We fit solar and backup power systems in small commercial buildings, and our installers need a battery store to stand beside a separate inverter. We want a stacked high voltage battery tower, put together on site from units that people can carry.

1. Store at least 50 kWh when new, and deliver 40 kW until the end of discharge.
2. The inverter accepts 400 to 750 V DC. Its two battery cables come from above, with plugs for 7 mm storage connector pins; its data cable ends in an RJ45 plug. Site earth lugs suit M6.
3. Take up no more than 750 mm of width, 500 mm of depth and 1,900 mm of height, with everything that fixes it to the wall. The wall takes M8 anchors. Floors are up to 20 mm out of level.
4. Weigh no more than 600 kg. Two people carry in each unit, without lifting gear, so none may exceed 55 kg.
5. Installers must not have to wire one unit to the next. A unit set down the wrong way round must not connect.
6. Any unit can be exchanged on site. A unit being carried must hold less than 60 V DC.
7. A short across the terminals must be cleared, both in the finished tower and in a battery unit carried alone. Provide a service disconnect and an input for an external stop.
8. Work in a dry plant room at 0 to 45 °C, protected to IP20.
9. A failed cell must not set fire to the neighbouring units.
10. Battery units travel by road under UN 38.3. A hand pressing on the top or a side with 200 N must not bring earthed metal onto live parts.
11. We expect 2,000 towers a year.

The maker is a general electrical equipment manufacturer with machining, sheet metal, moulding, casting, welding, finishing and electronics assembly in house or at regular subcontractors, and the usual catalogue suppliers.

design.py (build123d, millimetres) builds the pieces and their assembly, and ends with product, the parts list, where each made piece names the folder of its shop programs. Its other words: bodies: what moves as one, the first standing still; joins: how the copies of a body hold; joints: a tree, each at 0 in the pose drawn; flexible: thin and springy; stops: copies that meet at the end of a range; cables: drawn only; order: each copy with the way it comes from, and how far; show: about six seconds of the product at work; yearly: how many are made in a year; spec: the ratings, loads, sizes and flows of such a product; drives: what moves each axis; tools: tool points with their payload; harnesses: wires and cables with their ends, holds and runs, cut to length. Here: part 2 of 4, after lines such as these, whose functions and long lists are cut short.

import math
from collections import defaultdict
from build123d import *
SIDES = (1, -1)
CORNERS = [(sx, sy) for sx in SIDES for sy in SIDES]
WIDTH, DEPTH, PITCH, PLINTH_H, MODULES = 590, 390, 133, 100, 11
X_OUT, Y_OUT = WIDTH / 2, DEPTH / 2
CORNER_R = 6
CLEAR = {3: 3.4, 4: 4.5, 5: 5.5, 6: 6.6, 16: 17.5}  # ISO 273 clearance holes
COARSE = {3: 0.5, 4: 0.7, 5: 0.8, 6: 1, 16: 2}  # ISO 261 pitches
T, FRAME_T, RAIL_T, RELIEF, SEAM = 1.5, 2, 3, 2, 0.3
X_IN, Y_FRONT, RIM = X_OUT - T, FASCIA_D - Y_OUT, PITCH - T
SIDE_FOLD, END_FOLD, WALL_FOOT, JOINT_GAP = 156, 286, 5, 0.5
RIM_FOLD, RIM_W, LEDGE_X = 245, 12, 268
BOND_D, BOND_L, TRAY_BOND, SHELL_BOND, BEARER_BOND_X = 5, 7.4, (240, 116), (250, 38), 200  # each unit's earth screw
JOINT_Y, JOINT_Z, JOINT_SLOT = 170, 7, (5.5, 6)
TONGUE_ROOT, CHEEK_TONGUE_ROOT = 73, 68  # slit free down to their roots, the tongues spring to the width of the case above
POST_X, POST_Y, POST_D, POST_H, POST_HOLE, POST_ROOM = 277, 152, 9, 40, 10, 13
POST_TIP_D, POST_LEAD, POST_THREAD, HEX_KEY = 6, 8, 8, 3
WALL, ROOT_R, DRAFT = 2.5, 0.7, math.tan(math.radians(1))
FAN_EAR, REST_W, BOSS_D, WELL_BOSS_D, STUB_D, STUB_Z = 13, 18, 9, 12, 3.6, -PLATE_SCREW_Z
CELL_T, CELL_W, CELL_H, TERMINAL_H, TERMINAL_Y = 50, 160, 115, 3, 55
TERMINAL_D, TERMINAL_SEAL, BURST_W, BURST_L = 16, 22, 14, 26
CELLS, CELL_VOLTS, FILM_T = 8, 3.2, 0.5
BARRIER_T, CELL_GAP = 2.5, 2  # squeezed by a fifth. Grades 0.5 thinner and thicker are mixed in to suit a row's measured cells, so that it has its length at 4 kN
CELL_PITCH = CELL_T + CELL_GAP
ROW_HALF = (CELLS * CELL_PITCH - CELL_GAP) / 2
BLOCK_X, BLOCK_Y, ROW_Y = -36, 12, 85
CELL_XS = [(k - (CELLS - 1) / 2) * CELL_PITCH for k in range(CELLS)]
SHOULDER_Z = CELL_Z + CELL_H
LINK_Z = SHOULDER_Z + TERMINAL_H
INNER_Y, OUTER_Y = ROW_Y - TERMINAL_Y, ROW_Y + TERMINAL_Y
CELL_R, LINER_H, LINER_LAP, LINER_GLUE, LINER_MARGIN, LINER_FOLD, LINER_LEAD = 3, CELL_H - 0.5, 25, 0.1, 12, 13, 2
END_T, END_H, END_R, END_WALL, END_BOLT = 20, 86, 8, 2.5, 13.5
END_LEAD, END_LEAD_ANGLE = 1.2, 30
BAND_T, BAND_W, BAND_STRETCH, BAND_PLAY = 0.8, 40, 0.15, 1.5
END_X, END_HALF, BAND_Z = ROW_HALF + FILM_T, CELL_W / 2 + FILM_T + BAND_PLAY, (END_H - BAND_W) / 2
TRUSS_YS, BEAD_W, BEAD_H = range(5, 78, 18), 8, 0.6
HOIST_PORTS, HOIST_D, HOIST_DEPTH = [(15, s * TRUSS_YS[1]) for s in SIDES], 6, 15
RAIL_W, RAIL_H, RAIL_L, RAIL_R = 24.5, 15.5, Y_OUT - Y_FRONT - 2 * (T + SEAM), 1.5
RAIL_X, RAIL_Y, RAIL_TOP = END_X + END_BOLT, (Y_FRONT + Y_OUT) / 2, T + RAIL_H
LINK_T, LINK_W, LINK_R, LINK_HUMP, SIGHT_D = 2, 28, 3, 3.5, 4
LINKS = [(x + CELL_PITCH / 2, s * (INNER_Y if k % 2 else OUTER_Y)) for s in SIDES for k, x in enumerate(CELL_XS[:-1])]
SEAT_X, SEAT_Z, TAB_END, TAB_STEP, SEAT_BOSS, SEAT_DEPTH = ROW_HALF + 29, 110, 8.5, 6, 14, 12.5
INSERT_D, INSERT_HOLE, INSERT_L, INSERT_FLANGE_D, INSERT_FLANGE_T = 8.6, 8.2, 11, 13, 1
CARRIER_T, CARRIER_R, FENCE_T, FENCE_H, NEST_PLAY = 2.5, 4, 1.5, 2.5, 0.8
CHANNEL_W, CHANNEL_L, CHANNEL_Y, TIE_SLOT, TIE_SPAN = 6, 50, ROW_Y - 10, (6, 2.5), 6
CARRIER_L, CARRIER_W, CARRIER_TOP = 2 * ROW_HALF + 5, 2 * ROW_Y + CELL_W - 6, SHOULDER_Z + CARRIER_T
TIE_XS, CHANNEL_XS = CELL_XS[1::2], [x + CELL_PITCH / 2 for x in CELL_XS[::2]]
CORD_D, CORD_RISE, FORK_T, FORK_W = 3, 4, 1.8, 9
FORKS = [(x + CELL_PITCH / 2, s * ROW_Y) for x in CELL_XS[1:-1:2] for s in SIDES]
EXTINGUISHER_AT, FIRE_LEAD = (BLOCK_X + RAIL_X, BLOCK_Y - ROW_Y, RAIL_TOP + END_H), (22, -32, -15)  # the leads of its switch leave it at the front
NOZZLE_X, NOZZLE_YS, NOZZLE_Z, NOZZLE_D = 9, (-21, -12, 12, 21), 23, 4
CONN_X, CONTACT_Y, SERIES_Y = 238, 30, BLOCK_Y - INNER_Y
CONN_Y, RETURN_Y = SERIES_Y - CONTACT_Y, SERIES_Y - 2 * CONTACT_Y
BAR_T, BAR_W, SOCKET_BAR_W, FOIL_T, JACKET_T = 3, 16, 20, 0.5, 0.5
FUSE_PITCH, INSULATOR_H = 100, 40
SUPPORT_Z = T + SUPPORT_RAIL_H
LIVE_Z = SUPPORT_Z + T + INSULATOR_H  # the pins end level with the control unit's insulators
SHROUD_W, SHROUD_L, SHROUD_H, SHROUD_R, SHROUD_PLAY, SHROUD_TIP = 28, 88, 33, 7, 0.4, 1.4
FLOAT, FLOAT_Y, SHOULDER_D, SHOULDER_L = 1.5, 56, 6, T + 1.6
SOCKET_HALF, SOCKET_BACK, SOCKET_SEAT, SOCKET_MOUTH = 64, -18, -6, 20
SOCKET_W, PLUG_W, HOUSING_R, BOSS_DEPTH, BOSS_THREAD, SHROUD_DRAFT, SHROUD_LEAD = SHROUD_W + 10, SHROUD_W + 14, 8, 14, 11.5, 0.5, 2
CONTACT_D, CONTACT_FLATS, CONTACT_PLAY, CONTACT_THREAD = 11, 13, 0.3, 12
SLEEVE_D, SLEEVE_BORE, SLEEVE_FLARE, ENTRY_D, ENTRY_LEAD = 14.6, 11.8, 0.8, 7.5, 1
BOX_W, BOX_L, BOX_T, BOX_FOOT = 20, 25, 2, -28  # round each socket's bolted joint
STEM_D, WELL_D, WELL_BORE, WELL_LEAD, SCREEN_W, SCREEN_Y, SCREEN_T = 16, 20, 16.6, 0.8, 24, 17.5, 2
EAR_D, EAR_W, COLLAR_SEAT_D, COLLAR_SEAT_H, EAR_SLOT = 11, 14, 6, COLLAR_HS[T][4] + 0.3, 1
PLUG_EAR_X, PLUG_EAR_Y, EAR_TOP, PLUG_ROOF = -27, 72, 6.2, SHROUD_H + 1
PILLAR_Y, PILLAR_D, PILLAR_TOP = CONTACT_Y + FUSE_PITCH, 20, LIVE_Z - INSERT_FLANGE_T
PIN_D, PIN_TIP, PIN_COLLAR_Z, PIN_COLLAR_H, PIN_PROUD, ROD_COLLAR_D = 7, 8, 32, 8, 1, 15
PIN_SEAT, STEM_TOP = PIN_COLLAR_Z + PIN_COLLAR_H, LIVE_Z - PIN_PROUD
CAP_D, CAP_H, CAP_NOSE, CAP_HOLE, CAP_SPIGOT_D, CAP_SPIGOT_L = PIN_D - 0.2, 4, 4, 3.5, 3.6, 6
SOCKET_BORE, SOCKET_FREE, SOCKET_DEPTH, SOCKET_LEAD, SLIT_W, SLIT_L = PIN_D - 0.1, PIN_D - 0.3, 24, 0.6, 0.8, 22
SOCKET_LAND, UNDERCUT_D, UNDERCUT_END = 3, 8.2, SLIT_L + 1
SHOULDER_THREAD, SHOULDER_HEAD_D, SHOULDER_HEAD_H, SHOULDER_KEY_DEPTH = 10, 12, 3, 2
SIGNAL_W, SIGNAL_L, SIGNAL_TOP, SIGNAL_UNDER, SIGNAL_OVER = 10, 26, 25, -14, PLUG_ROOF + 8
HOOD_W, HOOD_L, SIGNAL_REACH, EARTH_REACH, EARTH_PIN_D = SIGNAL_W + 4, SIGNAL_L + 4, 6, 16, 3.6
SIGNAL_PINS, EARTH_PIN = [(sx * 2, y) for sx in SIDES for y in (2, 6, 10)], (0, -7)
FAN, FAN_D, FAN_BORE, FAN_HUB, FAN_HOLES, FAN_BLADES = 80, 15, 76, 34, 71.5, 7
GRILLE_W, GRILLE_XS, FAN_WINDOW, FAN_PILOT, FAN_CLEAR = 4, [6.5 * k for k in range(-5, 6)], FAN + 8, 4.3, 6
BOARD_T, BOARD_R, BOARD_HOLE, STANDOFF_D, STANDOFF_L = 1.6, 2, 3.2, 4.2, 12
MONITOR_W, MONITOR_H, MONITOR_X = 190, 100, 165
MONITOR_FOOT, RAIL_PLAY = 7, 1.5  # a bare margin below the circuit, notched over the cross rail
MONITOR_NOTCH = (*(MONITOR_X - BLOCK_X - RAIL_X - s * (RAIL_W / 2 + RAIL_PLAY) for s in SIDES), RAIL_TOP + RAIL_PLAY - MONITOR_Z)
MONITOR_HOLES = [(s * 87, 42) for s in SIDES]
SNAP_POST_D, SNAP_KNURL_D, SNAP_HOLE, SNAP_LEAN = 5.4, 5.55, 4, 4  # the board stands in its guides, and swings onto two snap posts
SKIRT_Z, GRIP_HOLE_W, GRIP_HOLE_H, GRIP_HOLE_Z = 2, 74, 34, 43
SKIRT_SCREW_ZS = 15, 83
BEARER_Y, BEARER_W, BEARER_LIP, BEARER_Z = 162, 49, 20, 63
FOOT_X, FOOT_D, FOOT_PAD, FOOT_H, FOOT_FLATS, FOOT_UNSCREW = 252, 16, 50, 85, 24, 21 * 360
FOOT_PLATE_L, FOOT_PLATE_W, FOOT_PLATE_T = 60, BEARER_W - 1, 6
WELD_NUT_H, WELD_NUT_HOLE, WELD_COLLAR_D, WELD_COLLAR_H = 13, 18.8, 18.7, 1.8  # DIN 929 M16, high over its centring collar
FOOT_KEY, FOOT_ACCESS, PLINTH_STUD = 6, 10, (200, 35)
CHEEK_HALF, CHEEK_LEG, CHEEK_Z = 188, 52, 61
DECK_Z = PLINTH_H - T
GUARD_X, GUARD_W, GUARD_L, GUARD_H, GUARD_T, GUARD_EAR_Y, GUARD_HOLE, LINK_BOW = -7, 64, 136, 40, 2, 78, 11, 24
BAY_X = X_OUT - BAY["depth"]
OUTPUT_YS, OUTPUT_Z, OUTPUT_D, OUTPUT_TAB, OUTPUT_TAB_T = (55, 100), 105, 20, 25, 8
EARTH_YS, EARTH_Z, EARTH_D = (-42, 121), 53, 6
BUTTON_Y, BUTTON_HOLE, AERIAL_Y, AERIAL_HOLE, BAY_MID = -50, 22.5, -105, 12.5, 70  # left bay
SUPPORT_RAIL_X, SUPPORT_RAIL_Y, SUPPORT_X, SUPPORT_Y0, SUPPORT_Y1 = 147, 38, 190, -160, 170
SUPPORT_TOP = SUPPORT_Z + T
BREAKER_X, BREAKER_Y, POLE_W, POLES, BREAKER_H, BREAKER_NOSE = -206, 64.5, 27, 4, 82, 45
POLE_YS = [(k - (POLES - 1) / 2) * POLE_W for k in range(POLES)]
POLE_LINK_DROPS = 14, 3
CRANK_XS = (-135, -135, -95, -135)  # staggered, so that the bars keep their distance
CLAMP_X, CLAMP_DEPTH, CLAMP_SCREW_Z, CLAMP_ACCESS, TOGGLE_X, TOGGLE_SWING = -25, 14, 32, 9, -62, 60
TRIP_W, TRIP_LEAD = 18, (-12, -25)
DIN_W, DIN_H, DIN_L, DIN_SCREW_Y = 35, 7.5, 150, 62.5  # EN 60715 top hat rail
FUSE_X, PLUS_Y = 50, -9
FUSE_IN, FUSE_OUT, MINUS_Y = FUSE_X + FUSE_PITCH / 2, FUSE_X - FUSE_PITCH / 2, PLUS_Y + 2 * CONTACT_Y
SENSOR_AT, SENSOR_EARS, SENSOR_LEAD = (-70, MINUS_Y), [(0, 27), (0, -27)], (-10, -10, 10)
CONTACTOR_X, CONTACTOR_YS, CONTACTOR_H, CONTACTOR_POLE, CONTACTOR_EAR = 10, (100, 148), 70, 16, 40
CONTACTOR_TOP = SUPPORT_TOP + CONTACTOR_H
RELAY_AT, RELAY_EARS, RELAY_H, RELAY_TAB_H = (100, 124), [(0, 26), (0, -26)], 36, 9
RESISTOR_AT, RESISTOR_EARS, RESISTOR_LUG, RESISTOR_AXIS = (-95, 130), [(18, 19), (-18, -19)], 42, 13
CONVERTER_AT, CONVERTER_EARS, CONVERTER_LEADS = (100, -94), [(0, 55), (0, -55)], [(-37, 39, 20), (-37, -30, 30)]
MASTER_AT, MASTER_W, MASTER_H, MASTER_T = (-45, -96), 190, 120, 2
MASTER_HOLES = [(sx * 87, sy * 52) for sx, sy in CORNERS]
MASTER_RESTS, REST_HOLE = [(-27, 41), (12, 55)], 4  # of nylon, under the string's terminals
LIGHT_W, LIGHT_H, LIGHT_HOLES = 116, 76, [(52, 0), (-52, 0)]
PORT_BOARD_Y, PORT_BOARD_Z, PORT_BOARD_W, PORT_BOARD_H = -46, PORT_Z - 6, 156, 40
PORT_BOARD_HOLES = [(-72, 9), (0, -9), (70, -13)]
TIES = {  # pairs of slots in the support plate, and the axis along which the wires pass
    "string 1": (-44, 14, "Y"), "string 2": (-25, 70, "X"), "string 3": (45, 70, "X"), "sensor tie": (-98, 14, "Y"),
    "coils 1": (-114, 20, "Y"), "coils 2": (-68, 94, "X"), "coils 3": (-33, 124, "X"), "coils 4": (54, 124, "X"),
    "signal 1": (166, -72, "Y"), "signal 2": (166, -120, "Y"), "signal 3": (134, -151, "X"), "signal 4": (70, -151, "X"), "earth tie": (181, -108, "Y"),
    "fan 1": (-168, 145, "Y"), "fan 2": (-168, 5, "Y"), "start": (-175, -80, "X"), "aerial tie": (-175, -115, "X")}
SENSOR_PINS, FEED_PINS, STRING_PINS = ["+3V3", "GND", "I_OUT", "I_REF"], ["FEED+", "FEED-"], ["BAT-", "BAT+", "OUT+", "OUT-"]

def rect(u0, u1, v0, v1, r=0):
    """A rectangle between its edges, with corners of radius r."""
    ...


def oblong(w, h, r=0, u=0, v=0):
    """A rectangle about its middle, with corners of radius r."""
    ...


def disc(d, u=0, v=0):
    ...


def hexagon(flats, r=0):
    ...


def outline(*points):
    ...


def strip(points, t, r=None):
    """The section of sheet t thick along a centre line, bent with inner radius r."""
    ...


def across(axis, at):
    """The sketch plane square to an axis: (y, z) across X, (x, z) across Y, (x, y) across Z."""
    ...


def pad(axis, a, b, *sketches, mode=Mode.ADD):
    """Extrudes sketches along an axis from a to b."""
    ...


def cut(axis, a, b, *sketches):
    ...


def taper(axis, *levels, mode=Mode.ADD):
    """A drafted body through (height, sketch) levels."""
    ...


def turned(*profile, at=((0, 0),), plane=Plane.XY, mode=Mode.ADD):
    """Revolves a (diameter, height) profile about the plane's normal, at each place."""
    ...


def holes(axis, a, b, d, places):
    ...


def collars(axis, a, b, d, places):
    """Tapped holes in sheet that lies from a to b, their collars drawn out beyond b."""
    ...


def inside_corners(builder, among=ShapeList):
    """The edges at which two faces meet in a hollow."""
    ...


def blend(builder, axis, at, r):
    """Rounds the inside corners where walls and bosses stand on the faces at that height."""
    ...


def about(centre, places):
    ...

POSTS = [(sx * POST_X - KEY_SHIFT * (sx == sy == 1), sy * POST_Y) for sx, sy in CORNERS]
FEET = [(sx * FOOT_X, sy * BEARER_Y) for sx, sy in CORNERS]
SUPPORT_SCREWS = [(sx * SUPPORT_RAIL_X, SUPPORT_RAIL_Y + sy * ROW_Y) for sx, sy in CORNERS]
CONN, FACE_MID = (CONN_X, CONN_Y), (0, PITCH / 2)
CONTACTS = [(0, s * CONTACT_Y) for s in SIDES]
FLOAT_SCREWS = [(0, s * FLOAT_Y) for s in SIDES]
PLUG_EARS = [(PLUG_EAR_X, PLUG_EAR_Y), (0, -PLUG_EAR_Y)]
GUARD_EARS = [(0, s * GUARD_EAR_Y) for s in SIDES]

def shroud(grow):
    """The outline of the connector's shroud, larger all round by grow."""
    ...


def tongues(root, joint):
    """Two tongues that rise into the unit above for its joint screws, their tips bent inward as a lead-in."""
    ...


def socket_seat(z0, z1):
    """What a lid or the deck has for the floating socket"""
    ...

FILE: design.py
def make_cell_barrier():
    """Ceramic fibre felt with silica aerogel: it keeps a failed cell's heat from the next, and gives as they swell."""
    with BuildPart() as barrier:
        pad("X", -BARRIER_T / 2, BARRIER_T / 2, rect(1 - CELL_W / 2, CELL_W / 2 - 1, 1, CELL_H - 1))
    return barrier.part


def make_row_liner():
    """One strip wraps the row's sides and corners, and laps over itself; it stands on the floor liner."""
    x, y = ROW_HALF + FILM_T / 2, (CELL_W + FILM_T) / 2
    start, outer = CELL_XS[-1], y + FILM_T + LINER_GLUE
    with BuildPart() as liner:
        pad("Z", 0, LINER_H, strip([(start, y), (-x, y), (-x, -y), (x, -y), (x, outer), (start - LINER_LAP, outer)], FILM_T, CELL_R))
    return liner.part


def make_floor_liner():
    """Lies under both rows and beyond them; its ends cover the rails, and lead the block in between them."""
    h, half = FILM_T / 2, ROW_Y + CELL_W / 2 + LINER_MARGIN
    x = RAIL_X - RAIL_W / 2 - h
    turn_up = [(x, h), (x, LINER_FOLD), (x + LINER_LEAD, LINER_FOLD + LINER_LEAD)]
    with BuildPart() as liner:
        pad("Y", -half, half, strip([*[(-u, z) for u, z in reversed(turn_up)], *turn_up], FILM_T))
    return liner.part


def make_lid_liner():
    with BuildPart() as liner:
        pad("Z", 0, FILM_T, rect(BLOCK_X - ROW_HALF - 12, BLOCK_X + SEAT_X + 16, -150, Y_OUT - RIM_W - 1, 5))
    return liner.part


def end_plate_section():
    """A truss between two skins, which carries the cells' pressure out to the band; x runs from the cells outward."""
    port, h = CLEAR[6] / 2, END_WALL / 2
    nodes = [Vector(h if k % 2 else END_T - h, y) for k, y in enumerate(TRUSS_YS)]
    with BuildSketch(mode=Mode.PRIVATE) as voids:
        add(rect(END_WALL, END_T - END_WALL, port + END_WALL, END_HALF - END_WALL))
        fillet(voids.vertices().group_by(Axis.X)[-1].sort_by(Axis.Y)[-1], END_R - END_WALL)
        for a, b in zip(nodes, nodes[1:]):
            SlotCenterPoint((a + b) / 2, b, END_WALL, mode=Mode.SUBTRACT)
        add(disc(HOIST_D + 2 * END_WALL - 1, *HOIST_PORTS[0]), mode=Mode.SUBTRACT)
        mirror(about=Plane.XZ)
        add(rect(END_WALL, END_T - END_WALL, -port, port))  # bolt port, long enough for the row to swell
        offset(amount=-h)
        offset(amount=h)
    with BuildSketch(mode=Mode.PRIVATE) as section:
        add(rect(0, END_T, -END_HALF, END_HALF))
        fillet(section.vertices().group_by(Axis.X)[-1], END_R)
        fillet(section.vertices().group_by(Axis.X)[0], 1)
        add([oblong(2 * BEAD_H, BEAD_W, 0.5, END_T, s * TRUSS_YS[2]) for s in SIDES])
        add([voids.sketch, *[disc(HOIST_D - COARSE[HOIST_D], *p) for p in HOIST_PORTS]], mode=Mode.SUBTRACT)
    return section.face()


def make_end_plate():
    """The band is pushed over a lead-in and down onto two beads. A lifting frame, screwed on top of all four plates, ties the rows together from the welding until they are bolted down."""
    foot = END_H - END_LEAD / math.tan(math.radians(END_LEAD_ANGLE))
    with BuildPart() as lead_in:
        pad("Z", foot, END_H, oblong(3 * END_T, 3 * END_HALF))
        taper("Z", *[(z, oblong(2 * (END_T - less), 2 * (END_HALF - less), END_R - less)) for z, less in ((foot, 0), (END_H, END_LEAD))], mode=Mode.SUBTRACT)
    with BuildPart() as plate:
        pad("Z", 0, END_H, end_plate_section())
        cut("X", END_T, END_T + BEAD_H, rect(-END_HALF, END_HALF, BAND_Z, END_H))
        add(lead_in.part, mode=Mode.SUBTRACT)
        holes("Z", END_H - HOIST_DEPTH, END_H, HOIST_D, HOIST_PORTS)
    return plate.part


def make_band():
    """A welded loop, shorter than the row and clear of its liner: stretched, it presses the new cells with 4 kN."""
    length, width = 2 * (END_X + END_T) - BAND_STRETCH, 2 * END_HALF
    with BuildPart() as band:
        pad("Z", 0, BAND_W, oblong(length + 2 * BAND_T, width + 2 * BAND_T, END_R + BAND_T))
        cut("Z", 0, BAND_W, oblong(length, width, END_R))
    return band.part


def link_nests(grow):
    """The outlines of the links, the row bridge and both tabs, larger all round by grow."""
    w, r = LINK_W + 2 * grow, LINK_R + grow
    return [*(oblong(CELL_PITCH + w, w, r, *p) for p in LINKS), oblong(w, 2 * INNER_Y + w, r, CELL_XS[0]),
            *(oblong(CELL_PITCH + w, w, r, CELL_XS[-1] + CELL_PITCH / 2, s * INNER_Y) for s in SIDES)]


def tab_trough():
    """Walls the end tab off from the end plate. The tab lies on an insert's flange, so that the bolt clamps no plastic."""
    t, seat, half, x0, x1 = CARRIER_T, SEAT_Z - INSERT_FLANGE_T - SHOULDER_Z, LINK_W / 2 + 1, ROW_HALF + 1.3, SEAT_X + TAB_END
    floor = seat - SEAT_DEPTH
    with BuildPart(mode=Mode.PRIVATE) as trough:
        taper("Z", (t, rect(x0, x1, -half - t - 0.2, half + t + 0.2)), (seat - t, rect(x0 + 0.2, x1 - 0.2, -half - t, half + t)))
        taper("Z", (t, rect(x0 + t - 0.2, x1 + 1, -half - 0.2, half + 0.2)), (seat, rect(x0 + t, x1 + 1, -half, half)), mode=Mode.SUBTRACT)
        turned((0, seat - t), (SEAT_BOSS + 0.4, seat - t), (SEAT_BOSS, floor - FENCE_T), (0, floor - FENCE_T), at=[(SEAT_X, 0)])
        fillet(inside_corners(trough), ROOT_R)
        cut("Z", floor, seat, disc(INSERT_HOLE, SEAT_X))
        blend(trough, "Z", floor, ROOT_R)
    return trough.part


def make_busbar_carrier():
    """Lies on the shoulders of both rows. Fences nest the links, channels lead the sensing wires, forks hold the heat cord over the vents, a trough seats the end tab."""
    t, top, length, width, trough = CARRIER_T, CARRIER_T + FENCE_H, CARRIER_L, CARRIER_W, tab_trough()
    with BuildSketch(across("Z", t)) as fields:
        add([oblong(length - 2 * FENCE_T, width - 2 * FENCE_T, CARRIER_R - FENCE_T), oblong(CELL_PITCH, 2 * INNER_Y, 0, ROW_HALF)])
        add(link_nests(NEST_PLAY + FENCE_T), mode=Mode.SUBTRACT)
        add(link_nests(NEST_PLAY))
        offset(amount=-FENCE_T)
        offset(amount=FENCE_T)
        add([oblong(FENCE_T, CHANNEL_L, FENCE_T, x + sx * (CHANNEL_W + FENCE_T) / 2, sy * CHANNEL_Y) for x in CHANNEL_XS for sx, sy in CORNERS], mode=Mode.SUBTRACT)
    with BuildPart() as room:
        extrude(fields.sketch, FENCE_H)
        cut("Z", t, top, *[oblong(FORK_T, FORK_W, 0, *p) for p in FORKS])
        fillet(room.edges().group_by(Axis.Z)[0], ROOT_R)
    with BuildPart() as carrier:
        taper("Z", (0, oblong(length, width, CARRIER_R)), (top, oblong(length - 0.2, width - 0.2, CARRIER_R - 0.1)))
        with Locations((0, -INNER_Y)):
            add(trough)
        fillet(inside_corners(carrier), ROOT_R)
        for p in FORKS:
            taper("Z", (top, oblong(FORK_T, FORK_W, 0, *p)), (t + CORD_RISE + CORD_D, oblong(FORK_T - 0.2, FORK_W - 0.2, 0, *p)))
        add(room.part, mode=Mode.SUBTRACT)
        cut("X", -ROW_HALF, ROW_HALF, *[oblong(CORD_D, 2 * CORD_D, CORD_D, s * ROW_Y, t + CORD_RISE + CORD_D) for s in SIDES])
        cut("Z", 0, t, *[oblong(TERMINAL_SEAL + 2, TERMINAL_SEAL + 2, 1, x, s * y) for x in CELL_XS for s in SIDES for y in (INNER_Y, OUTER_Y)])
        cut("Z", 0, t, *[oblong(BURST_W + 4, BURST_L + 4, BURST_W, x, s * ROW_Y) for x in CELL_XS for s in SIDES])
        cut("Z", 0, t, *[oblong(*TIE_SLOT, t, x, s * TIE_SPAN / 2) for x in TIE_XS for s in SIDES])  # for the sensing harness
    return carrier.part


def welded_link(builder, pitch):
    """A hump between the two welds takes up the cells' swelling."""
    end, z, crown = (pitch + LINK_W) / 2, LINK_T / 2, 3
    pad("Y", -LINK_W / 2, LINK_W / 2, strip([(-end, z), (-crown - LINK_HUMP, z), (-crown, z + LINK_HUMP), (crown, z + LINK_HUMP), (crown + LINK_HUMP, z), (end, z)], LINK_T))
    fillet(builder.edges().filter_by(Axis.Z), LINK_R)
    holes("Z", 0, LINK_T, SIGHT_D, [(s * pitch / 2, 0) for s in SIDES])  # sight holes for the laser


def make_cell_link():
    with BuildPart() as link:
        welded_link(link, CELL_PITCH)
    return link.part


def make_row_bridge():
    with BuildPart() as bridge:
        welded_link(bridge, 2 * INNER_Y)
    return bridge.part


def make_end_tab():
    """Origin: on the last cell's terminal."""
    z, drop, step, bolt = LINK_T / 2, SEAT_Z - LINK_Z, CELL_T / 2 + TAB_STEP, SEAT_X - CELL_XS[-1]
    with BuildPart() as tab:
        pad("Y", -LINK_W / 2, LINK_W / 2, strip([(-LINK_W / 2, z), (step, z), (step, drop + z), (bolt + TAB_END, drop + z)], LINK_T))
        ends = tab.edges().filter_by(Axis.Z).group_by(Axis.X)
        fillet(ends[0] + ends[-1], LINK_R)
        cut("Z", drop, LINK_T, disc(SIGHT_D), disc(CLEAR[6], bolt))
    return tab.part


def make_fuse_tab():
    """From the rear row's last terminal, which is its origin, down and across to the fuse's far blade."""
    z, drop, x, y = LINK_T / 2, LIVE_Z + BAR_T - LINK_Z, CONN_X - BLOCK_X - CELL_XS[-1], FUSE_PITCH - 2 * INNER_Y
    leg, middle = SEAT_X + TAB_END - CELL_XS[-1], z + drop / 2
    with BuildPart() as tab:
        pad("Y", -LINK_W, y + LINK_W, strip([(-LINK_W / 2, z), (leg, z), (leg, drop + z), (x + LINK_W / 2, drop + z)], LINK_T))
        pad("X", -LINK_W, x + LINK_W, strip([(0, LINK_W), (0, middle + y / 2), (y, middle - y / 2), (y, drop - LINK_W)], LINK_W, LINK_R), mode=Mode.INTERSECT)
        ends = tab.edges().filter_by(Axis.Z).group_by(Axis.X)
        fillet(ends[0] + ends[-1], LINK_R)
        cut("Z", drop, LINK_T, disc(SIGHT_D), disc(CLEAR[6], x, y))
    return tab.part


# Copper bars, drawn in their unit's frame

def bar(side, plan, bolted, width=BAR_W):
    """A bar bent along the side view's centre line, from a blank cranked along the plan's."""
    with BuildPart() as part:
        pad("Y", -Y_OUT, Y_OUT, strip(side, BAR_T))
        pad("Z", 0, PITCH, strip(plan, width, BAR_T), mode=Mode.INTERSECT)
        holes("Z", 0, PITCH, CLEAR[6], bolted)
    return part.part


def lane(y0, y1=None, x=0):
    """A plan's centre line along x at y0, which from x on crosses at 45 degrees to y1."""
    if y1 in (None, y0):
        return [(-X_OUT, y0), (X_OUT, y0)]
    return [(-X_OUT, y0), (x, y0), (x + abs(y1 - y0), y1), (X_OUT, y1)]


LAP, SOCKET_LAP = BAR_W / 2, BOX_W / 2
ON_SOCKET, TAB_BOLT_X = PITCH + SOCKET_BACK - BAR_T / 2, BLOCK_X + SEAT_X
DROP_X, LOOP_W, LOOP_Z = TAB_BOLT_X + 13, 10, ON_SOCKET - 35
INPUT_CRANK_X, BREAKER_STEP_X, OUTPUT_STEP_X, OUTPUT_CRANK_X, BREAKER_RISE = FUSE_IN + 28, BREAKER_X + 28, CONTACTOR_X + 130, 165, 7.5


def make_negative_bar():
    """A pack of foils, welded solid and tinned only at its ends. In its loop they stay bare and loose in a soft silicone sleeve, so that the socket floats. The sleeve is drawn as one with them"""
    loop = [(DROP_X, ON_SOCKET), (DROP_X, LOOP_Z), (DROP_X + LOOP_W, LOOP_Z), (DROP_X + LOOP_W, ON_SOCKET)]
    side, half = [(TAB_BOLT_X - LAP, ON_SOCKET), *loop, (CONN_X + SOCKET_LAP, ON_SOCKET)], SOCKET_BAR_W / 2 + JACKET_T
    pack = bar(side, lane(SERIES_Y), [(TAB_BOLT_X, SERIES_Y), (CONN_X, SERIES_Y)], SOCKET_BAR_W)
    with BuildPart() as sleeved:
        pad("Y", SERIES_Y - half, SERIES_Y + half, strip(side, BAR_T + 2 * JACKET_T, BAR_T - JACKET_T))
        pad("Z", 0, PITCH, rect(DROP_X - BAR_T, DROP_X + LOOP_W + BAR_T, -Y_OUT, Y_OUT), mode=Mode.INTERSECT)
        add(pack)
    return sleeved.part


def make_return_link():
    """Bows aside, clear of the signal insert's wires."""
    with BuildPart() as link:
        pad("Z", 0, BAR_T, strip([(SOCKET_LAP, -CONTACT_Y), (-LINK_BOW, -CONTACT_Y), (-LINK_BOW, CONTACT_Y), (SOCKET_LAP, CONTACT_Y)], SOCKET_BAR_W, BAR_T))
        holes("Z", 0, BAR_T, CLEAR[6], CONTACTS)
    return link.part


def make_input_bar():
    """From a pin to its fuse, drawn for the plus pole."""
    z = LIVE_Z + BAR_T / 2
    return bar([(FUSE_IN - LAP, z), (CONN_X + LAP, z)], lane(PLUS_Y, RETURN_Y, INPUT_CRANK_X), [(FUSE_IN, PLUS_Y), (CONN_X, RETURN_Y)])


def breaker_bar(pole, x, y, z):
    """From a cage clamp on top of the breaker, over its rail and down to a bolt."""
    clamp, top, drop = BREAKER_X + CLAMP_X, BAY_MID + BREAKER_H / 2, BREAKER_STEP_X
    side = [(clamp, top - CLAMP_DEPTH + 1), (clamp, top + BREAKER_RISE), (drop, top + BREAKER_RISE), (drop, z + BAR_T / 2), (x + LAP, z + BAR_T / 2)]
    return bar(side, lane(BREAKER_Y + POLE_YS[pole], y, CRANK_XS[pole]), [(x, y)])


def make_plus_fuse_bar():
    return breaker_bar(0, FUSE_OUT, PLUS_Y, LIVE_Z)


def make_minus_fuse_bar():
    return breaker_bar(1, FUSE_OUT, MINUS_Y, LIVE_Z)


def make_minus_contactor_bar():
    return breaker_bar(2, CONTACTOR_X - CONTACTOR_POLE, CONTACTOR_YS[0], CONTACTOR_TOP)


def make_plus_contactor_bar():
    return breaker_bar(3, CONTACTOR_X - CONTACTOR_POLE, CONTACTOR_YS[1], CONTACTOR_TOP)


def output_bar(k):
    x0, x1, step = CONTACTOR_X + CONTACTOR_POLE, BAY_X - OUTPUT_TAB, OUTPUT_STEP_X
    z0, z1 = CONTACTOR_TOP + BAR_T / 2, OUTPUT_Z + (OUTPUT_TAB_T + BAR_T) / 2
    side = [(x0 - LAP, z0), (step, z0), (step, z1), (x1 + LAP, z1)]
    return bar(side, lane(CONTACTOR_YS[k], OUTPUT_YS[k], OUTPUT_CRANK_X), [(x0, CONTACTOR_YS[k]), (x1, OUTPUT_YS[k])])


def make_minus_output_bar():
    return output_bar(0)


def make_plus_output_bar():
    return output_bar(1)


# Stacking connector. Origin: on the joint's plane

def bar_slots():
    return [oblong(SOCKET_BAR_W + 2 * CONTACT_PLAY, BAR_T + 2 * CONTACT_PLAY, 0, y, SOCKET_BACK - BAR_T / 2) for _, y in CONTACTS]


def make_socket_housing():
    """Hangs under the lid on two shoulder screws, free to slide and tilt; the shroud's chamfer centres it in the plug.
    The sockets go in from below, behind closed entries that keep the IEC 61032 finger 8 from them. A box walls each joint in and keeps the socket from turning; the bar through its slot holds the socket."""
    top, under, tip, play = -SHOULDER_L, -SHOULDER_L - WALL, SHROUD_H - SHROUD_LEAD, CONTACT_PLAY
    stop, step, room_w, room_l = SOCKET_MOUTH + 2 * play, SOCKET_BACK + play, BOX_W - 2 * BOX_T, BOX_L - 2 * BOX_T
    with BuildPart() as housing:
        pad("Z", under, top, oblong(SOCKET_W, 2 * SOCKET_HALF, HOUSING_R))
        taper("Z", (top, shroud(0)), (tip, shroud(-SHROUD_DRAFT)), (SHROUD_H, shroud(-SHROUD_TIP)))
        taper("Z", (top, shroud(-WALL - 0.3)), (SHROUD_H, shroud(0.2 - WALL)), mode=Mode.SUBTRACT)
        turned((0, tip), (SLEEVE_D, tip), (SLEEVE_D + SLEEVE_FLARE, top), (0, top), at=CONTACTS)
        turned((0, under), (BOSS_D + 0.4, under), (BOSS_D, top - BOSS_DEPTH - 2), (0, top - BOSS_DEPTH - 2), at=FLOAT_SCREWS)
        for p in CONTACTS:
            taper("Z", (under, oblong(BOX_W + 0.5, BOX_L + 0.5, 3, *p)), (BOX_FOOT, oblong(BOX_W, BOX_L, 2.75, *p)))
        for z in (under, top):
            blend(housing, "Z", z, ROOT_R)
        for p in CONTACTS:
            taper("Z", (under, oblong(CONTACT_FLATS + 2 * play, room_l - 0.6, 1, *p)), (step, oblong(CONTACT_FLATS + 3 * play, room_l - 0.3, 1, *p)), mode=Mode.SUBTRACT)
            taper("Z", (step, oblong(room_w - 0.3, room_l - 0.3, 1, *p)), (BOX_FOOT, oblong(room_w, room_l, 1, *p)), mode=Mode.SUBTRACT)
        cut("X", -BOX_W, BOX_W, *bar_slots())
        turned((0, tip), (ENTRY_D + 2 * ENTRY_LEAD, tip), (ENTRY_D + 0.2, tip - ENTRY_LEAD), (ENTRY_D, stop), (SLEEVE_BORE, stop), (SLEEVE_BORE + SLEEVE_FLARE, under), (0, under),
               at=CONTACTS, mode=Mode.SUBTRACT)
        holes("Z", top - BOSS_DEPTH, top, 4, FLOAT_SCREWS)
        cut("Z", under, top, oblong(SIGNAL_W + 0.2, SIGNAL_L + 0.2))
    return housing.part


def ear_holes(sheet, top, ears):
    """Two ears are located on a sheet's collars, one in a round seat and the other in a slot."""
    for ear, slot in zip(ears, (0, EAR_SLOT)):
        for d, z in ((CLEAR[4], top), (COLLAR_SEAT_D, sheet + math.copysign(COLLAR_SEAT_H, top))):
            cut("Z", sheet, z, oblong(d, d + slot, d, *ear) if slot else disc(d, *ear))


def make_plug_housing():
    """A cup over the floor's window, in which each pin floats in a deep hexagon seat. Two screens wall the signal wires off from the bolts; the pillar carries a module's fuse."""
    flange, roof, play, collar, back = T + WALL, PLUG_ROOF + WALL, SHROUD_PLAY, PIN_COLLAR_Z, STEM_TOP
    bore, flats, floor, pillar = CONTACT_D + 2 * CONTACT_PLAY, CONTACT_FLATS + 2 * CONTACT_PLAY, PILLAR_TOP - SEAT_DEPTH, [(0, PILLAR_Y)]
    with BuildSketch() as base:
        add([rect(-PLUG_W / 2, PLUG_W / 2, -PLUG_EAR_Y - EAR_W / 2, PILLAR_Y + EAR_W, HOUSING_R), oblong(-2 * PLUG_EAR_X, 2 * EAR_W, 6, -EAR_W / 2, PLUG_EAR_Y)])
    with BuildPart() as housing:
        pad("Z", T, flange, base.face())
        taper("Z", (flange, shroud(play + WALL)), (roof, shroud(play + WALL - SHROUD_DRAFT)))
        taper("Z", (T, shroud(SHROUD_LEAD)), (T + SHROUD_LEAD, shroud(play)), (PLUG_ROOF, shroud(play - SHROUD_DRAFT)), mode=Mode.SUBTRACT)
        turned((0, flange), (WELL_D, flange), (WELL_D + 0.8, PLUG_ROOF), (STEM_D + 0.5, PLUG_ROOF), (STEM_D + 0.5, roof), (STEM_D, back), (0, back), at=CONTACTS)
        for p in CONTACTS:
            taper("Z", (roof, Pos(*p) * hexagon(flats + 2 * WALL + 0.2, WALL)), (PIN_SEAT + WALL, Pos(*p) * hexagon(flats + 2 * WALL, WALL)))
        turned((0, flange), (PILLAR_D, flange), (SEAT_BOSS, PILLAR_TOP), (0, PILLAR_TOP), at=pillar)
        for s in SIDES:
            taper("Z", (roof, oblong(SCREEN_W + 0.6, SCREEN_T + 0.3, 0, 0, s * SCREEN_Y)), (LIVE_Z + 3 * BAR_T, oblong(SCREEN_W, SCREEN_T - 0.3, 0, 0, s * SCREEN_Y)))
        for z in (flange, PLUG_ROOF, roof, PIN_SEAT + WALL):
            blend(housing, "Z", z, ROOT_R)
        turned((0, flange), (WELL_BORE + 2 * WELL_LEAD, flange), (WELL_BORE, flange + WELL_LEAD), (WELL_BORE - 0.6, collar), (bore, collar), (bore, PIN_SEAT), (bore + 0.6, back), (0, back),
               at=CONTACTS, mode=Mode.SUBTRACT)
        for p in CONTACTS:
            taper("Z", (collar, Pos(*p) * hexagon(flats)), (PIN_SEAT, Pos(*p) * hexagon(flats - 0.15)), mode=Mode.SUBTRACT)
        turned((0, T), (PILLAR_D - 2 * WALL, T), (SEAT_BOSS - WALL - 1, floor - WALL), (0, floor - WALL), at=pillar, mode=Mode.SUBTRACT)
        holes("Z", floor, PILLAR_TOP, INSERT_HOLE, pillar)
        for z in (floor, floor - WALL):
            blend(housing, "Z", z, ROOT_R)
        turned((0, flange), (EAR_D, flange), (EAR_D - 0.2, EAR_TOP), (0, EAR_TOP), at=PLUG_EARS)
        ear_holes(T, EAR_TOP, PLUG_EARS)
        holes("Z", T, flange, SHOULDER_HEAD_D + 2 * FLOAT, FLOAT_SCREWS)  # room for the shoulder screws below
        cut("Z", PLUG_ROOF, roof, oblong(HOOD_W + 0.2, HOOD_L + 0.2))
    return housing.part


def drilled(d, mouth, floor):
    """A blind hole on the axis, which ends in the drill's point."""
    turned((0, mouth), (d, mouth), (d, floor), (0, floor + math.copysign(0.3 * d, floor - mouth)), mode=Mode.SUBTRACT)


def make_power_pin():
    """Its hexagon keeps it from turning while a bar or a fuse is bolted on its tail, which is faced and stands clear of the housing, so that the bolt clamps no plastic."""
    with BuildPart() as pin:
        turned((0, PIN_TIP), (PIN_D, PIN_TIP), (PIN_D, PIN_SEAT), (CONTACT_D, PIN_SEAT), (CONTACT_D, LIVE_Z), (0, LIVE_Z))
        pad("Z", PIN_COLLAR_Z, PIN_SEAT, hexagon(CONTACT_FLATS))
        drilled(CAP_HOLE, PIN_TIP, PIN_TIP + CAP_SPIGOT_L)
        drilled(6 - COARSE[6], LIVE_Z, LIVE_Z - CONTACT_THREAD - 2)
        cut("Z", LIVE_Z - CONTACT_THREAD, LIVE_Z, disc(6))
    return pin.part


def make_pin_cap():
    """Keeps a finger from the pin, and opens the socket's fingers for it. Origin: on the pin's end."""
    with BuildPart() as cap:
        turned((0, -CAP_H), (CAP_NOSE, -CAP_H), (CAP_D, -0.5), (CAP_D, 0), (CAP_SPIGOT_D, 0), (CAP_SPIGOT_D, CAP_SPIGOT_L - 1.5), (CAP_HOLE - 0.5, CAP_SPIGOT_L - 0.5), (0, CAP_SPIGOT_L - 0.5))
    return cap.part


def fingers(mouth):
    """Four fingers spring 0.15 and press a land at their tips on the pin, each with 16 N; behind it they are undercut. The housing's sleeve backs them before they yield.
    They are closed to SOCKET_FREE after slitting, and drawn as reamed"""
    turned((0, mouth), (SOCKET_BORE + 2 * SOCKET_LEAD, mouth), (SOCKET_BORE, mouth - SOCKET_LEAD), (0, mouth - SOCKET_LEAD), mode=Mode.SUBTRACT)
    drilled(SOCKET_BORE, mouth, mouth - SOCKET_DEPTH)
    cut("Z", mouth - UNDERCUT_END, mouth - SOCKET_LAND, disc(UNDERCUT_D))
    cut("Z", mouth - SLIT_L, mouth, oblong(SLIT_W, 2 * CONTACT_D), oblong(2 * CONTACT_D, SLIT_W))


def make_power_socket():
    with BuildPart() as socket:
        pad("Z", SOCKET_BACK, SOCKET_SEAT, Rot(0, 0, 30) * hexagon(CONTACT_FLATS))
        pad("Z", SOCKET_SEAT, SOCKET_MOUTH, disc(CONTACT_D))
        cut("Z", SOCKET_BACK, SOCKET_MOUTH, disc(6))
        fingers(SOCKET_MOUTH)
    return socket.part


def rod_profile(pin=PIN_D, stock=0):
    seat, mouth = STEM_TOP, PITCH + SOCKET_MOUTH + stock
    return [(0, PIN_TIP), (pin, PIN_TIP), (pin, PLUG_ROOF), (CONTACT_D, PLUG_ROOF), (CONTACT_D, seat), (ROD_COLLAR_D, seat), (ROD_COLLAR_D, seat + BAR_T),
            (CONTACT_D, seat + BAR_T), (CONTACT_D, mouth), (0, mouth)]


def make_return_rod():
    """Pin and socket in one, without a joint. It stands on its collar in the plug housing, and leans as the socket housing floats."""
    with BuildPart() as rod:
        turned(*rod_profile())
        drilled(CAP_HOLE, PIN_TIP, PIN_TIP + CAP_SPIGOT_L)
        fingers(PITCH + SOCKET_MOUTH)
    return rod.part


def shoulder_profile():
    """The shoulder screw above its thread."""
    return [(SHOULDER_D, -SHOULDER_L), (SHOULDER_D, 0), (SHOULDER_HEAD_D, 0), (SHOULDER_HEAD_D, SHOULDER_HEAD_H - 0.5), (SHOULDER_HEAD_D - 1, SHOULDER_HEAD_H), (0, SHOULDER_HEAD_H)]


def make_shoulder_screw():
    with BuildPart() as screw:
        turned(*[(d, z - SHOULDER_L) for d, z in shank(4, SHOULDER_THREAD)], *shoulder_profile())
        cut("Z", SHOULDER_HEAD_H - SHOULDER_KEY_DEPTH, SHOULDER_HEAD_H, hexagon(HEX_KEY))
    return screw.part


def snap_in(w, length, back, face):
    """An insert goes in from behind, with its wires on: a flange lies on the housing's back, and two barbs catch its face."""
    way = math.copysign(1, face - back)
    pad("Z", back, back - way * 2, oblong(w + 3, length))
    pad("Y", -4, 4, *[outline((s * w / 2, face), (s * (w / 2 + 0.7), face), (s * w / 2, face + way * 3)) for s in SIDES])


def make_signal_socket():
    with BuildPart() as insert:
        pad("Z", SIGNAL_UNDER, SIGNAL_TOP, oblong(SIGNAL_W, SIGNAL_L))
        chamfer(insert.edges().group_by(Axis.Z)[-1], 1)
        snap_in(SIGNAL_W, SIGNAL_L, -SHOULDER_L - WALL, -SHOULDER_L)
        cut("Z", SIGNAL_TOP - SIGNAL_REACH - 2, SIGNAL_TOP, *[oblong(1, 1, 0, *p) for p in SIGNAL_PINS])
        cut("Z", SIGNAL_TOP - EARTH_REACH - 2, SIGNAL_TOP, disc(EARTH_PIN_D, *EARTH_PIN))
    return insert.part

def make_signal_plug():
    """Its earth pin closes before the power contacts and opens after them; its signal pins close last."""
    mouth, floor = SIGNAL_TOP - EARTH_REACH - 1, SIGNAL_TOP + 1
    with BuildPart() as insert:
        pad("Z", mouth, SIGNAL_OVER, oblong(HOOD_W, HOOD_L))
        cut("Z", mouth, floor, oblong(SIGNAL_W + 0.6, SIGNAL_L + 0.6))
        snap_in(HOOD_W, HOOD_L, PLUG_ROOF + WALL, PLUG_ROOF)
        pad("Z", SIGNAL_TOP - SIGNAL_REACH, floor, *[oblong(1, 1, 0, *p) for p in SIGNAL_PINS])
        pad("Z", SIGNAL_TOP - EARTH_REACH, floor, disc(EARTH_PIN_D, *EARTH_PIN))
    return insert.part


# Plinth

def make_plinth_skirt():
    """The front comes off, so that a spanner reaches the feet under a finished tower."""
    x, y, seam = X_OUT - T / 2, T / 2 - Y_OUT, -SIDE_FOLD - SEAM
    with BuildPart() as skirt:
        pad("Z", SKIRT_Z, PLINTH_H, strip([(-x, seam), (-x, y), (x, y), (x, seam)], T, CORNER_R - T))
        holes("X", -X_OUT, X_OUT, CLEAR[4], [(-JOINT_Y, z) for z in SKIRT_SCREW_ZS])
    return skirt.part


def make_plinth_deck():
    """The top, both sides and the rear wall."""
    x, y, z, under_bend = X_OUT - T / 2, Y_OUT - T / 2, PLINTH_H - T / 2, PLINTH_H - WALL_FOOT
    with BuildPart() as deck:
        pad("Y", -SIDE_FOLD, SIDE_FOLD, strip([(-x, SKIRT_Z), (-x, z), (x, z), (x, SKIRT_Z)], T))
        pad("X", -END_FOLD, END_FOLD, strip([(T + SEAM - Y_OUT, z), (y, z), (y, under_bend)], T))
        pad("Y", Y_OUT - T, Y_OUT, rect(SEAM - X_IN, X_IN - SEAM, SKIRT_Z, under_bend))
        for s in SIDES:
            pad("X", s * X_IN, s * X_OUT, rect(SIDE_FOLD, Y_OUT, SKIRT_Z, under_bend), rect(SIDE_FOLD + RELIEF, Y_OUT, under_bend, PLINTH_H - JOINT_GAP))
        cut("X", -X_OUT, X_OUT, oblong(GRIP_HOLE_W, GRIP_HOLE_H, 4, 0, GRIP_HOLE_Z))
        socket_seat(DECK_Z, PLINTH_H)
        holes("Z", DECK_Z, PLINTH_H, CLEAR[5], POSTS)
        collars("Z", PLINTH_H, DECK_Z, 4, about(CONN, GUARD_EARS))
        holes("Z", DECK_Z, PLINTH_H, FOOT_ACCESS, FEET)  # the feet are set from above with a hexagon key
        holes("Y", Y_OUT - T, Y_OUT, EARTH_D, [PLINTH_STUD])
    return deck.part


def make_plinth_cheek():
    """Doubles a side of the deck, and leads the stack's weight into the ends of both bearers"""
    inner, top = X_IN - FRAME_T, DECK_Z - FRAME_T
    with BuildPart() as cheek:
        pad("X", inner, X_IN, rect(-CHEEK_HALF, CHEEK_HALF, WALL_FOOT, top))
        cut("X", inner, X_IN, rect(CHEEK_LEG - CHEEK_HALF, CHEEK_HALF - CHEEK_LEG, -CHEEK_Z, CHEEK_Z, 4))
        tongues(CHEEK_TONGUE_ROOT, PLINTH_H)
        collars("X", X_IN, inner, 4, [(s * JOINT_Y, z) for s in SIDES for z in SKIRT_SCREW_ZS])
    return cheek.part


def make_plinth_bearer():
    """A channel on two feet, which the deck closes to a box; its lip takes two posts"""
    h, half = FRAME_T / 2, X_IN - FRAME_T
    y0, y1, z = BEARER_Y - BEARER_W / 2 + h, BEARER_Y + BEARER_W / 2 - h, BEARER_Z + h
    with BuildPart() as bearer:
        pad("X", -half, half, strip([(y0 + BEARER_LIP, DECK_Z - h), (y0, DECK_Z - h), (y0, z), (y1, z), (y1, DECK_Z)], FRAME_T))
        collars("Z", DECK_Z, DECK_Z - FRAME_T, 5, [(POST_X, POST_Y), *POSTS[::2]])
        collars("Z", BEARER_Z, BEARER_Z + FRAME_T, BOND_D, [(-BEARER_BOND_X, BEARER_Y)])
        holes("Z", BEARER_Z, BEARER_Z + FRAME_T, CLEAR[FOOT_D], [(s * FOOT_X, BEARER_Y) for s in SIDES])
    return bearer.part


def make_foot_plate():
    """Centres a DIN 929 weld nut by its collar, and leads the foot's load out to both webs of its bearer"""
    with BuildPart() as plate:
        pad("Z", 0, FOOT_PLATE_T, oblong(FOOT_PLATE_L, FOOT_PLATE_W, 5))
        cut("Z", 0, FOOT_PLATE_T, disc(WELD_NUT_HOLE))
    return plate.part


def make_link_guard():
    """Keeps fingers from the return link. Origin: on the joint's plane."""
    t, floor = GUARD_T, -GUARD_H
    with BuildPart() as guard:
        taper("Z", (-T, oblong(GUARD_W + 2 * t, GUARD_L + 2 * t, 10, GUARD_X)), (floor - t, oblong(GUARD_W + 2 * t - 1.2, GUARD_L + 2 * t - 1.2, 9.4, GUARD_X)))
        pad("Z", -T - t, -T, oblong(EAR_W, 2 * GUARD_EAR_Y + EAR_W, 6))
        turned((0, -T), (EAR_D, -T), (EAR_D - 0.2, -EAR_TOP), (0, -EAR_TOP), at=GUARD_EARS)
        taper("Z", (-T, oblong(GUARD_W, GUARD_L, 8, GUARD_X)), (floor, oblong(GUARD_W - 1.2, GUARD_L - 1.2, 7.4, GUARD_X)), mode=Mode.SUBTRACT)
        blend(guard, "Z", floor, ROOT_R)
        fillet(guard.edges().group_by(Axis.Z)[0], ROOT_R + t)
        ear_holes(-T, -EAR_TOP, GUARD_EARS)
        holes("Z", floor - t, floor, GUARD_HOLE, [EARTH_PIN])  # for the earth wire
    return guard.part


def make_grip_cup():
    """Origin: on the plinth's side, z outward."""
    w, h, depth = GRIP_HOLE_W - 0.6, GRIP_HOLE_H - 0.6, 20
    with BuildPart() as cup:
        pad("Z", 0, 1, oblong(GRIP_HOLE_W + 6, GRIP_HOLE_H + 6, 4))
        pad("Z", -depth, 0, oblong(w, h, 4))
        cut("Z", 2 - depth, 1, oblong(w - 4, h - 4, 2))
        pad("Y", -6, 6, *[outline((s * w / 2, -T - SEAM), (s * (w / 2 + 1), -T - SEAM), (s * w / 2, -T - 5)) for s in SIDES])  # catches
    return cup.part


def make_levelling_foot():
    with BuildPart() as foot:
        turned((0, 0), (FOOT_PAD, 0), (FOOT_PAD, 5), (FOOT_FLATS + 4, 11), (FOOT_D, 11), (FOOT_D, FOOT_H - 1.5), (FOOT_D - 3, FOOT_H), (0, FOOT_H))
        pad("Z", 11, 19, hexagon(FOOT_FLATS))
        cut("Z", FOOT_H - FOOT_KEY, FOOT_H, hexagon(FOOT_KEY))
    return foot.part


# Control unit's inside

def make_support_plate():
    x, z, top = BREAKER_X + DIN_H + T / 2, SUPPORT_Z + T / 2, ("Z", SUPPORT_TOP, SUPPORT_Z)
    with BuildPart() as plate:
        pad(*top, rect(-SUPPORT_X, SUPPORT_X, SUPPORT_Y0, SUPPORT_Y1, 5))
        pad("Y", BREAKER_Y - DIN_L / 2 - 2, BREAKER_Y + DIN_L / 2 + 2, strip([(x, BAY_MID + DIN_W / 2), (x, z), (-SUPPORT_X, z)], T))
        collars("X", x - T / 2, x + T / 2, 4, [(BREAKER_Y + s * DIN_SCREW_Y, BAY_MID) for s in SIDES])
        holes(*top, CLEAR[6], SUPPORT_SCREWS)
        holes(*top, STANDOFF_D, about(MASTER_AT, MASTER_HOLES))
        holes(*top, REST_HOLE, about(MASTER_AT, MASTER_RESTS))
        collars(*top, 6, INSULATORS)
        collars(*top, 5, CONTACTOR_SCREWS)
        collars(*top, 4, about(RELAY_AT, RELAY_EARS) + about(RESISTOR_AT, RESISTOR_EARS) + about(CONVERTER_AT, CONVERTER_EARS) + about(SENSOR_AT, SENSOR_EARS))
        cut(*top, *[oblong(6, 3, 0, u, v + s * 4) if axis == "X" else oblong(3, 6, 0, u + s * 4, v) for u, v, axis in TIES.values() for s in SIDES])
    return plate.part


INSULATORS = [(x, y) for y in (PLUS_Y, MINUS_Y) for x in (FUSE_OUT, FUSE_IN)]
CONTACTOR_SCREWS = [(CONTACTOR_X + s * CONTACTOR_EAR, y) for y in CONTACTOR_YS for s in SIDES]
TAPS = {net: Pos(CONTACTOR_X + s * CONTACTOR_POLE, CONTACTOR_YS["+" in net], CONTACTOR_TOP + BAR_T) * Rot(0, 0, turn) for net, s, turn in zip(STRING_PINS, (-1, -1, 1, 1), (180, 180, 0, 0))}


def board_corners(w, h, foot=0, notch=None):
    low = -h / 2 - foot
    gap = [(notch[0], low), (notch[0], notch[2]), (notch[1], notch[2]), (notch[1], low)] if notch else []
    return [(-w / 2, low), *gap, (w / 2, low), (w / 2, h / 2), (-w / 2, h / 2)]


def bare_board(w, h, places, t=BOARD_T, d=BOARD_HOLE, **margin):
    with BuildPart() as board:
        pad("Z", 0, t, outline(*board_corners(w, h, **margin)))
        fillet(board.edges().filter_by(Axis.Z), BOARD_R)
        holes("Z", 0, t, d, places)
    return board.part


def make_monitor_board():
    return bare_board(MONITOR_W, MONITOR_H, MONITOR_HOLES, d=SNAP_HOLE, foot=MONITOR_FOOT, notch=MONITOR_NOTCH)


def make_master_board():
    return bare_board(MASTER_W, MASTER_H, MASTER_HOLES, MASTER_T)


def make_interface_board():
    return bare_board(PORT_BOARD_W, PORT_BOARD_H, PORT_BOARD_HOLES)


def make_light_board():
    return bare_board(LIGHT_W, LIGHT_H, LIGHT_HOLES)


# Bought units, to their outer sizes

def make_fan_frame():
    """Origin: the middle of the face that lies on the wall."""
    with BuildPart() as frame:
        pad("Z", 0, FAN_D, oblong(FAN, FAN, 4))
        cut("Z", 0, FAN_D, disc(FAN_BORE), *[disc(FAN_PILOT, sx * FAN_HOLES / 2, sy * FAN_HOLES / 2) for sx, sy in CORNERS])
        pad("Z", FAN_D - 2, FAN_D, disc(FAN_HUB), oblong(FAN - 1, 3), oblong(3, FAN - 1))
        pad("Z", 5, FAN_D - 2, disc(24))  # stator and bearings
    return frame.part


def make_fan_rotor():
    with BuildPart() as rotor:
        with PolarLocations(FAN_BORE / 3, FAN_BLADES):
            with Locations((0, 0, FAN_D / 2 - 0.5)):
                Box(FAN_BORE / 3, FAN_D - 3, 1, rotation=(45, 0, 0))
        pad("Z", 0, FAN_D, disc(FAN_BORE - 2), mode=Mode.INTERSECT)
        pad("Z", 2, FAN_D - 2.1, disc(FAN_HUB))
        cut("Z", 4.9, FAN_D, disc(24.1))
    return rotor.part


def make_extinguisher():
    """Its nozzles look over the end plate, along the open lane above the cells' vents. Origin: under its bracket, on the end plate's bolt."""
    with BuildPart() as unit:
        pad("X", NOZZLE_X, 31, oblong(60, 54, 5))
        pad("Z", 0, T, rect(-7, 12, -10, 10))
        cut("Z", 0, T, disc(CLEAR[6]))
        holes("X", NOZZLE_X, NOZZLE_X + 2, NOZZLE_D, [(y, NOZZLE_Z) for y in NOZZLE_YS])
        pad("Y", FIRE_LEAD[1], 0, oblong(4, 6, 2, *FIRE_LEAD[::2]))
    return unit.part


def make_din_rail():
    """Origin: the middle of the lips' front face."""
    with BuildPart() as rail:
        pad("Y", -DIN_L / 2, DIN_L / 2, strip([(0.5, -DIN_W / 2), (0.5, -13), (DIN_H - 0.5, -13), (DIN_H - 0.5, 13), (0.5, 13), (0.5, DIN_W / 2)], 1, 0.8))
        cut("X", DIN_H - 1, DIN_H, *[oblong(15, 5.3, 2.65, y) for y in (-37.5, -12.5, 12.5, 37.5)], *[disc(CLEAR[4], s * DIN_SCREW_Y) for s in SIDES])
    return rail.part


def make_breaker():
    """DIN 43880 case with a DIN foot. Its own links join poles 1 to 4 and 2 to 3 underneath; its shunt trip stands before the first pole."""
    half, top = POLES * POLE_W / 2, BREAKER_H / 2
    trip = -half - TRIP_W
    with BuildPart() as breaker:
        pad("Y", trip - 2, trip, oblong(4, 6, 2, *TRIP_LEAD))
        pad("Y", trip, half, rect(-50, 5, -top, top), rect(-68, -50, -BREAKER_NOSE / 2, BREAKER_NOSE / 2))
        cut("Y", trip, half, rect(0, 1.2, -17.65, 17.65), rect(0, 5, -16.4, 15.5))
        cut("Y", 3 - half, half - 3, disc(16.2, TOGGLE_X), outline((TOGGLE_X, 0), (TOGGLE_X - 8, 14), (TOGGLE_X - 8, -14)))
        cut("Z", top - CLAMP_DEPTH, top, *[oblong(BAR_T, BAR_W + 1, 0, CLAMP_X, y) for y in POLE_YS])
        for y, drop in zip(POLE_YS, POLE_LINK_DROPS):  # insulated links
            pad("X", CLAMP_X - BAR_W / 2, CLAMP_X + BAR_W / 2, strip([(y, 1 - top), (y, -top - drop), (-y, -top - drop), (-y, 1 - top)], BAR_T, 1))
        holes("X", -50, -40, CLAMP_ACCESS, [(y, s * CLAMP_SCREW_Z) for y in POLE_YS for s in SIDES])  # clamp screws
    return breaker.part


def make_breaker_toggle():
    half = POLES * POLE_W / 2 - 3.1
    with BuildPart() as toggle:
        pad("Y", -half, half, disc(16), rect(-23, -16, -3.5, 3.5, 2))
        pad("Z", -2.5, 2.5, *[rect(-18, 0, y - 7, y + 7) for y in POLE_YS])
    return toggle.part


def make_fuse():
    with BuildPart() as fuse:
        pad("X", -34, 34, disc(38, 0, BAR_T / 2))
        pad("Z", 0, BAR_T, oblong(FUSE_PITCH + 20, 22, 2))
        holes("Z", 0, BAR_T, CLEAR[6], [(s * FUSE_PITCH / 2, 0) for s in SIDES])
    return fuse.part
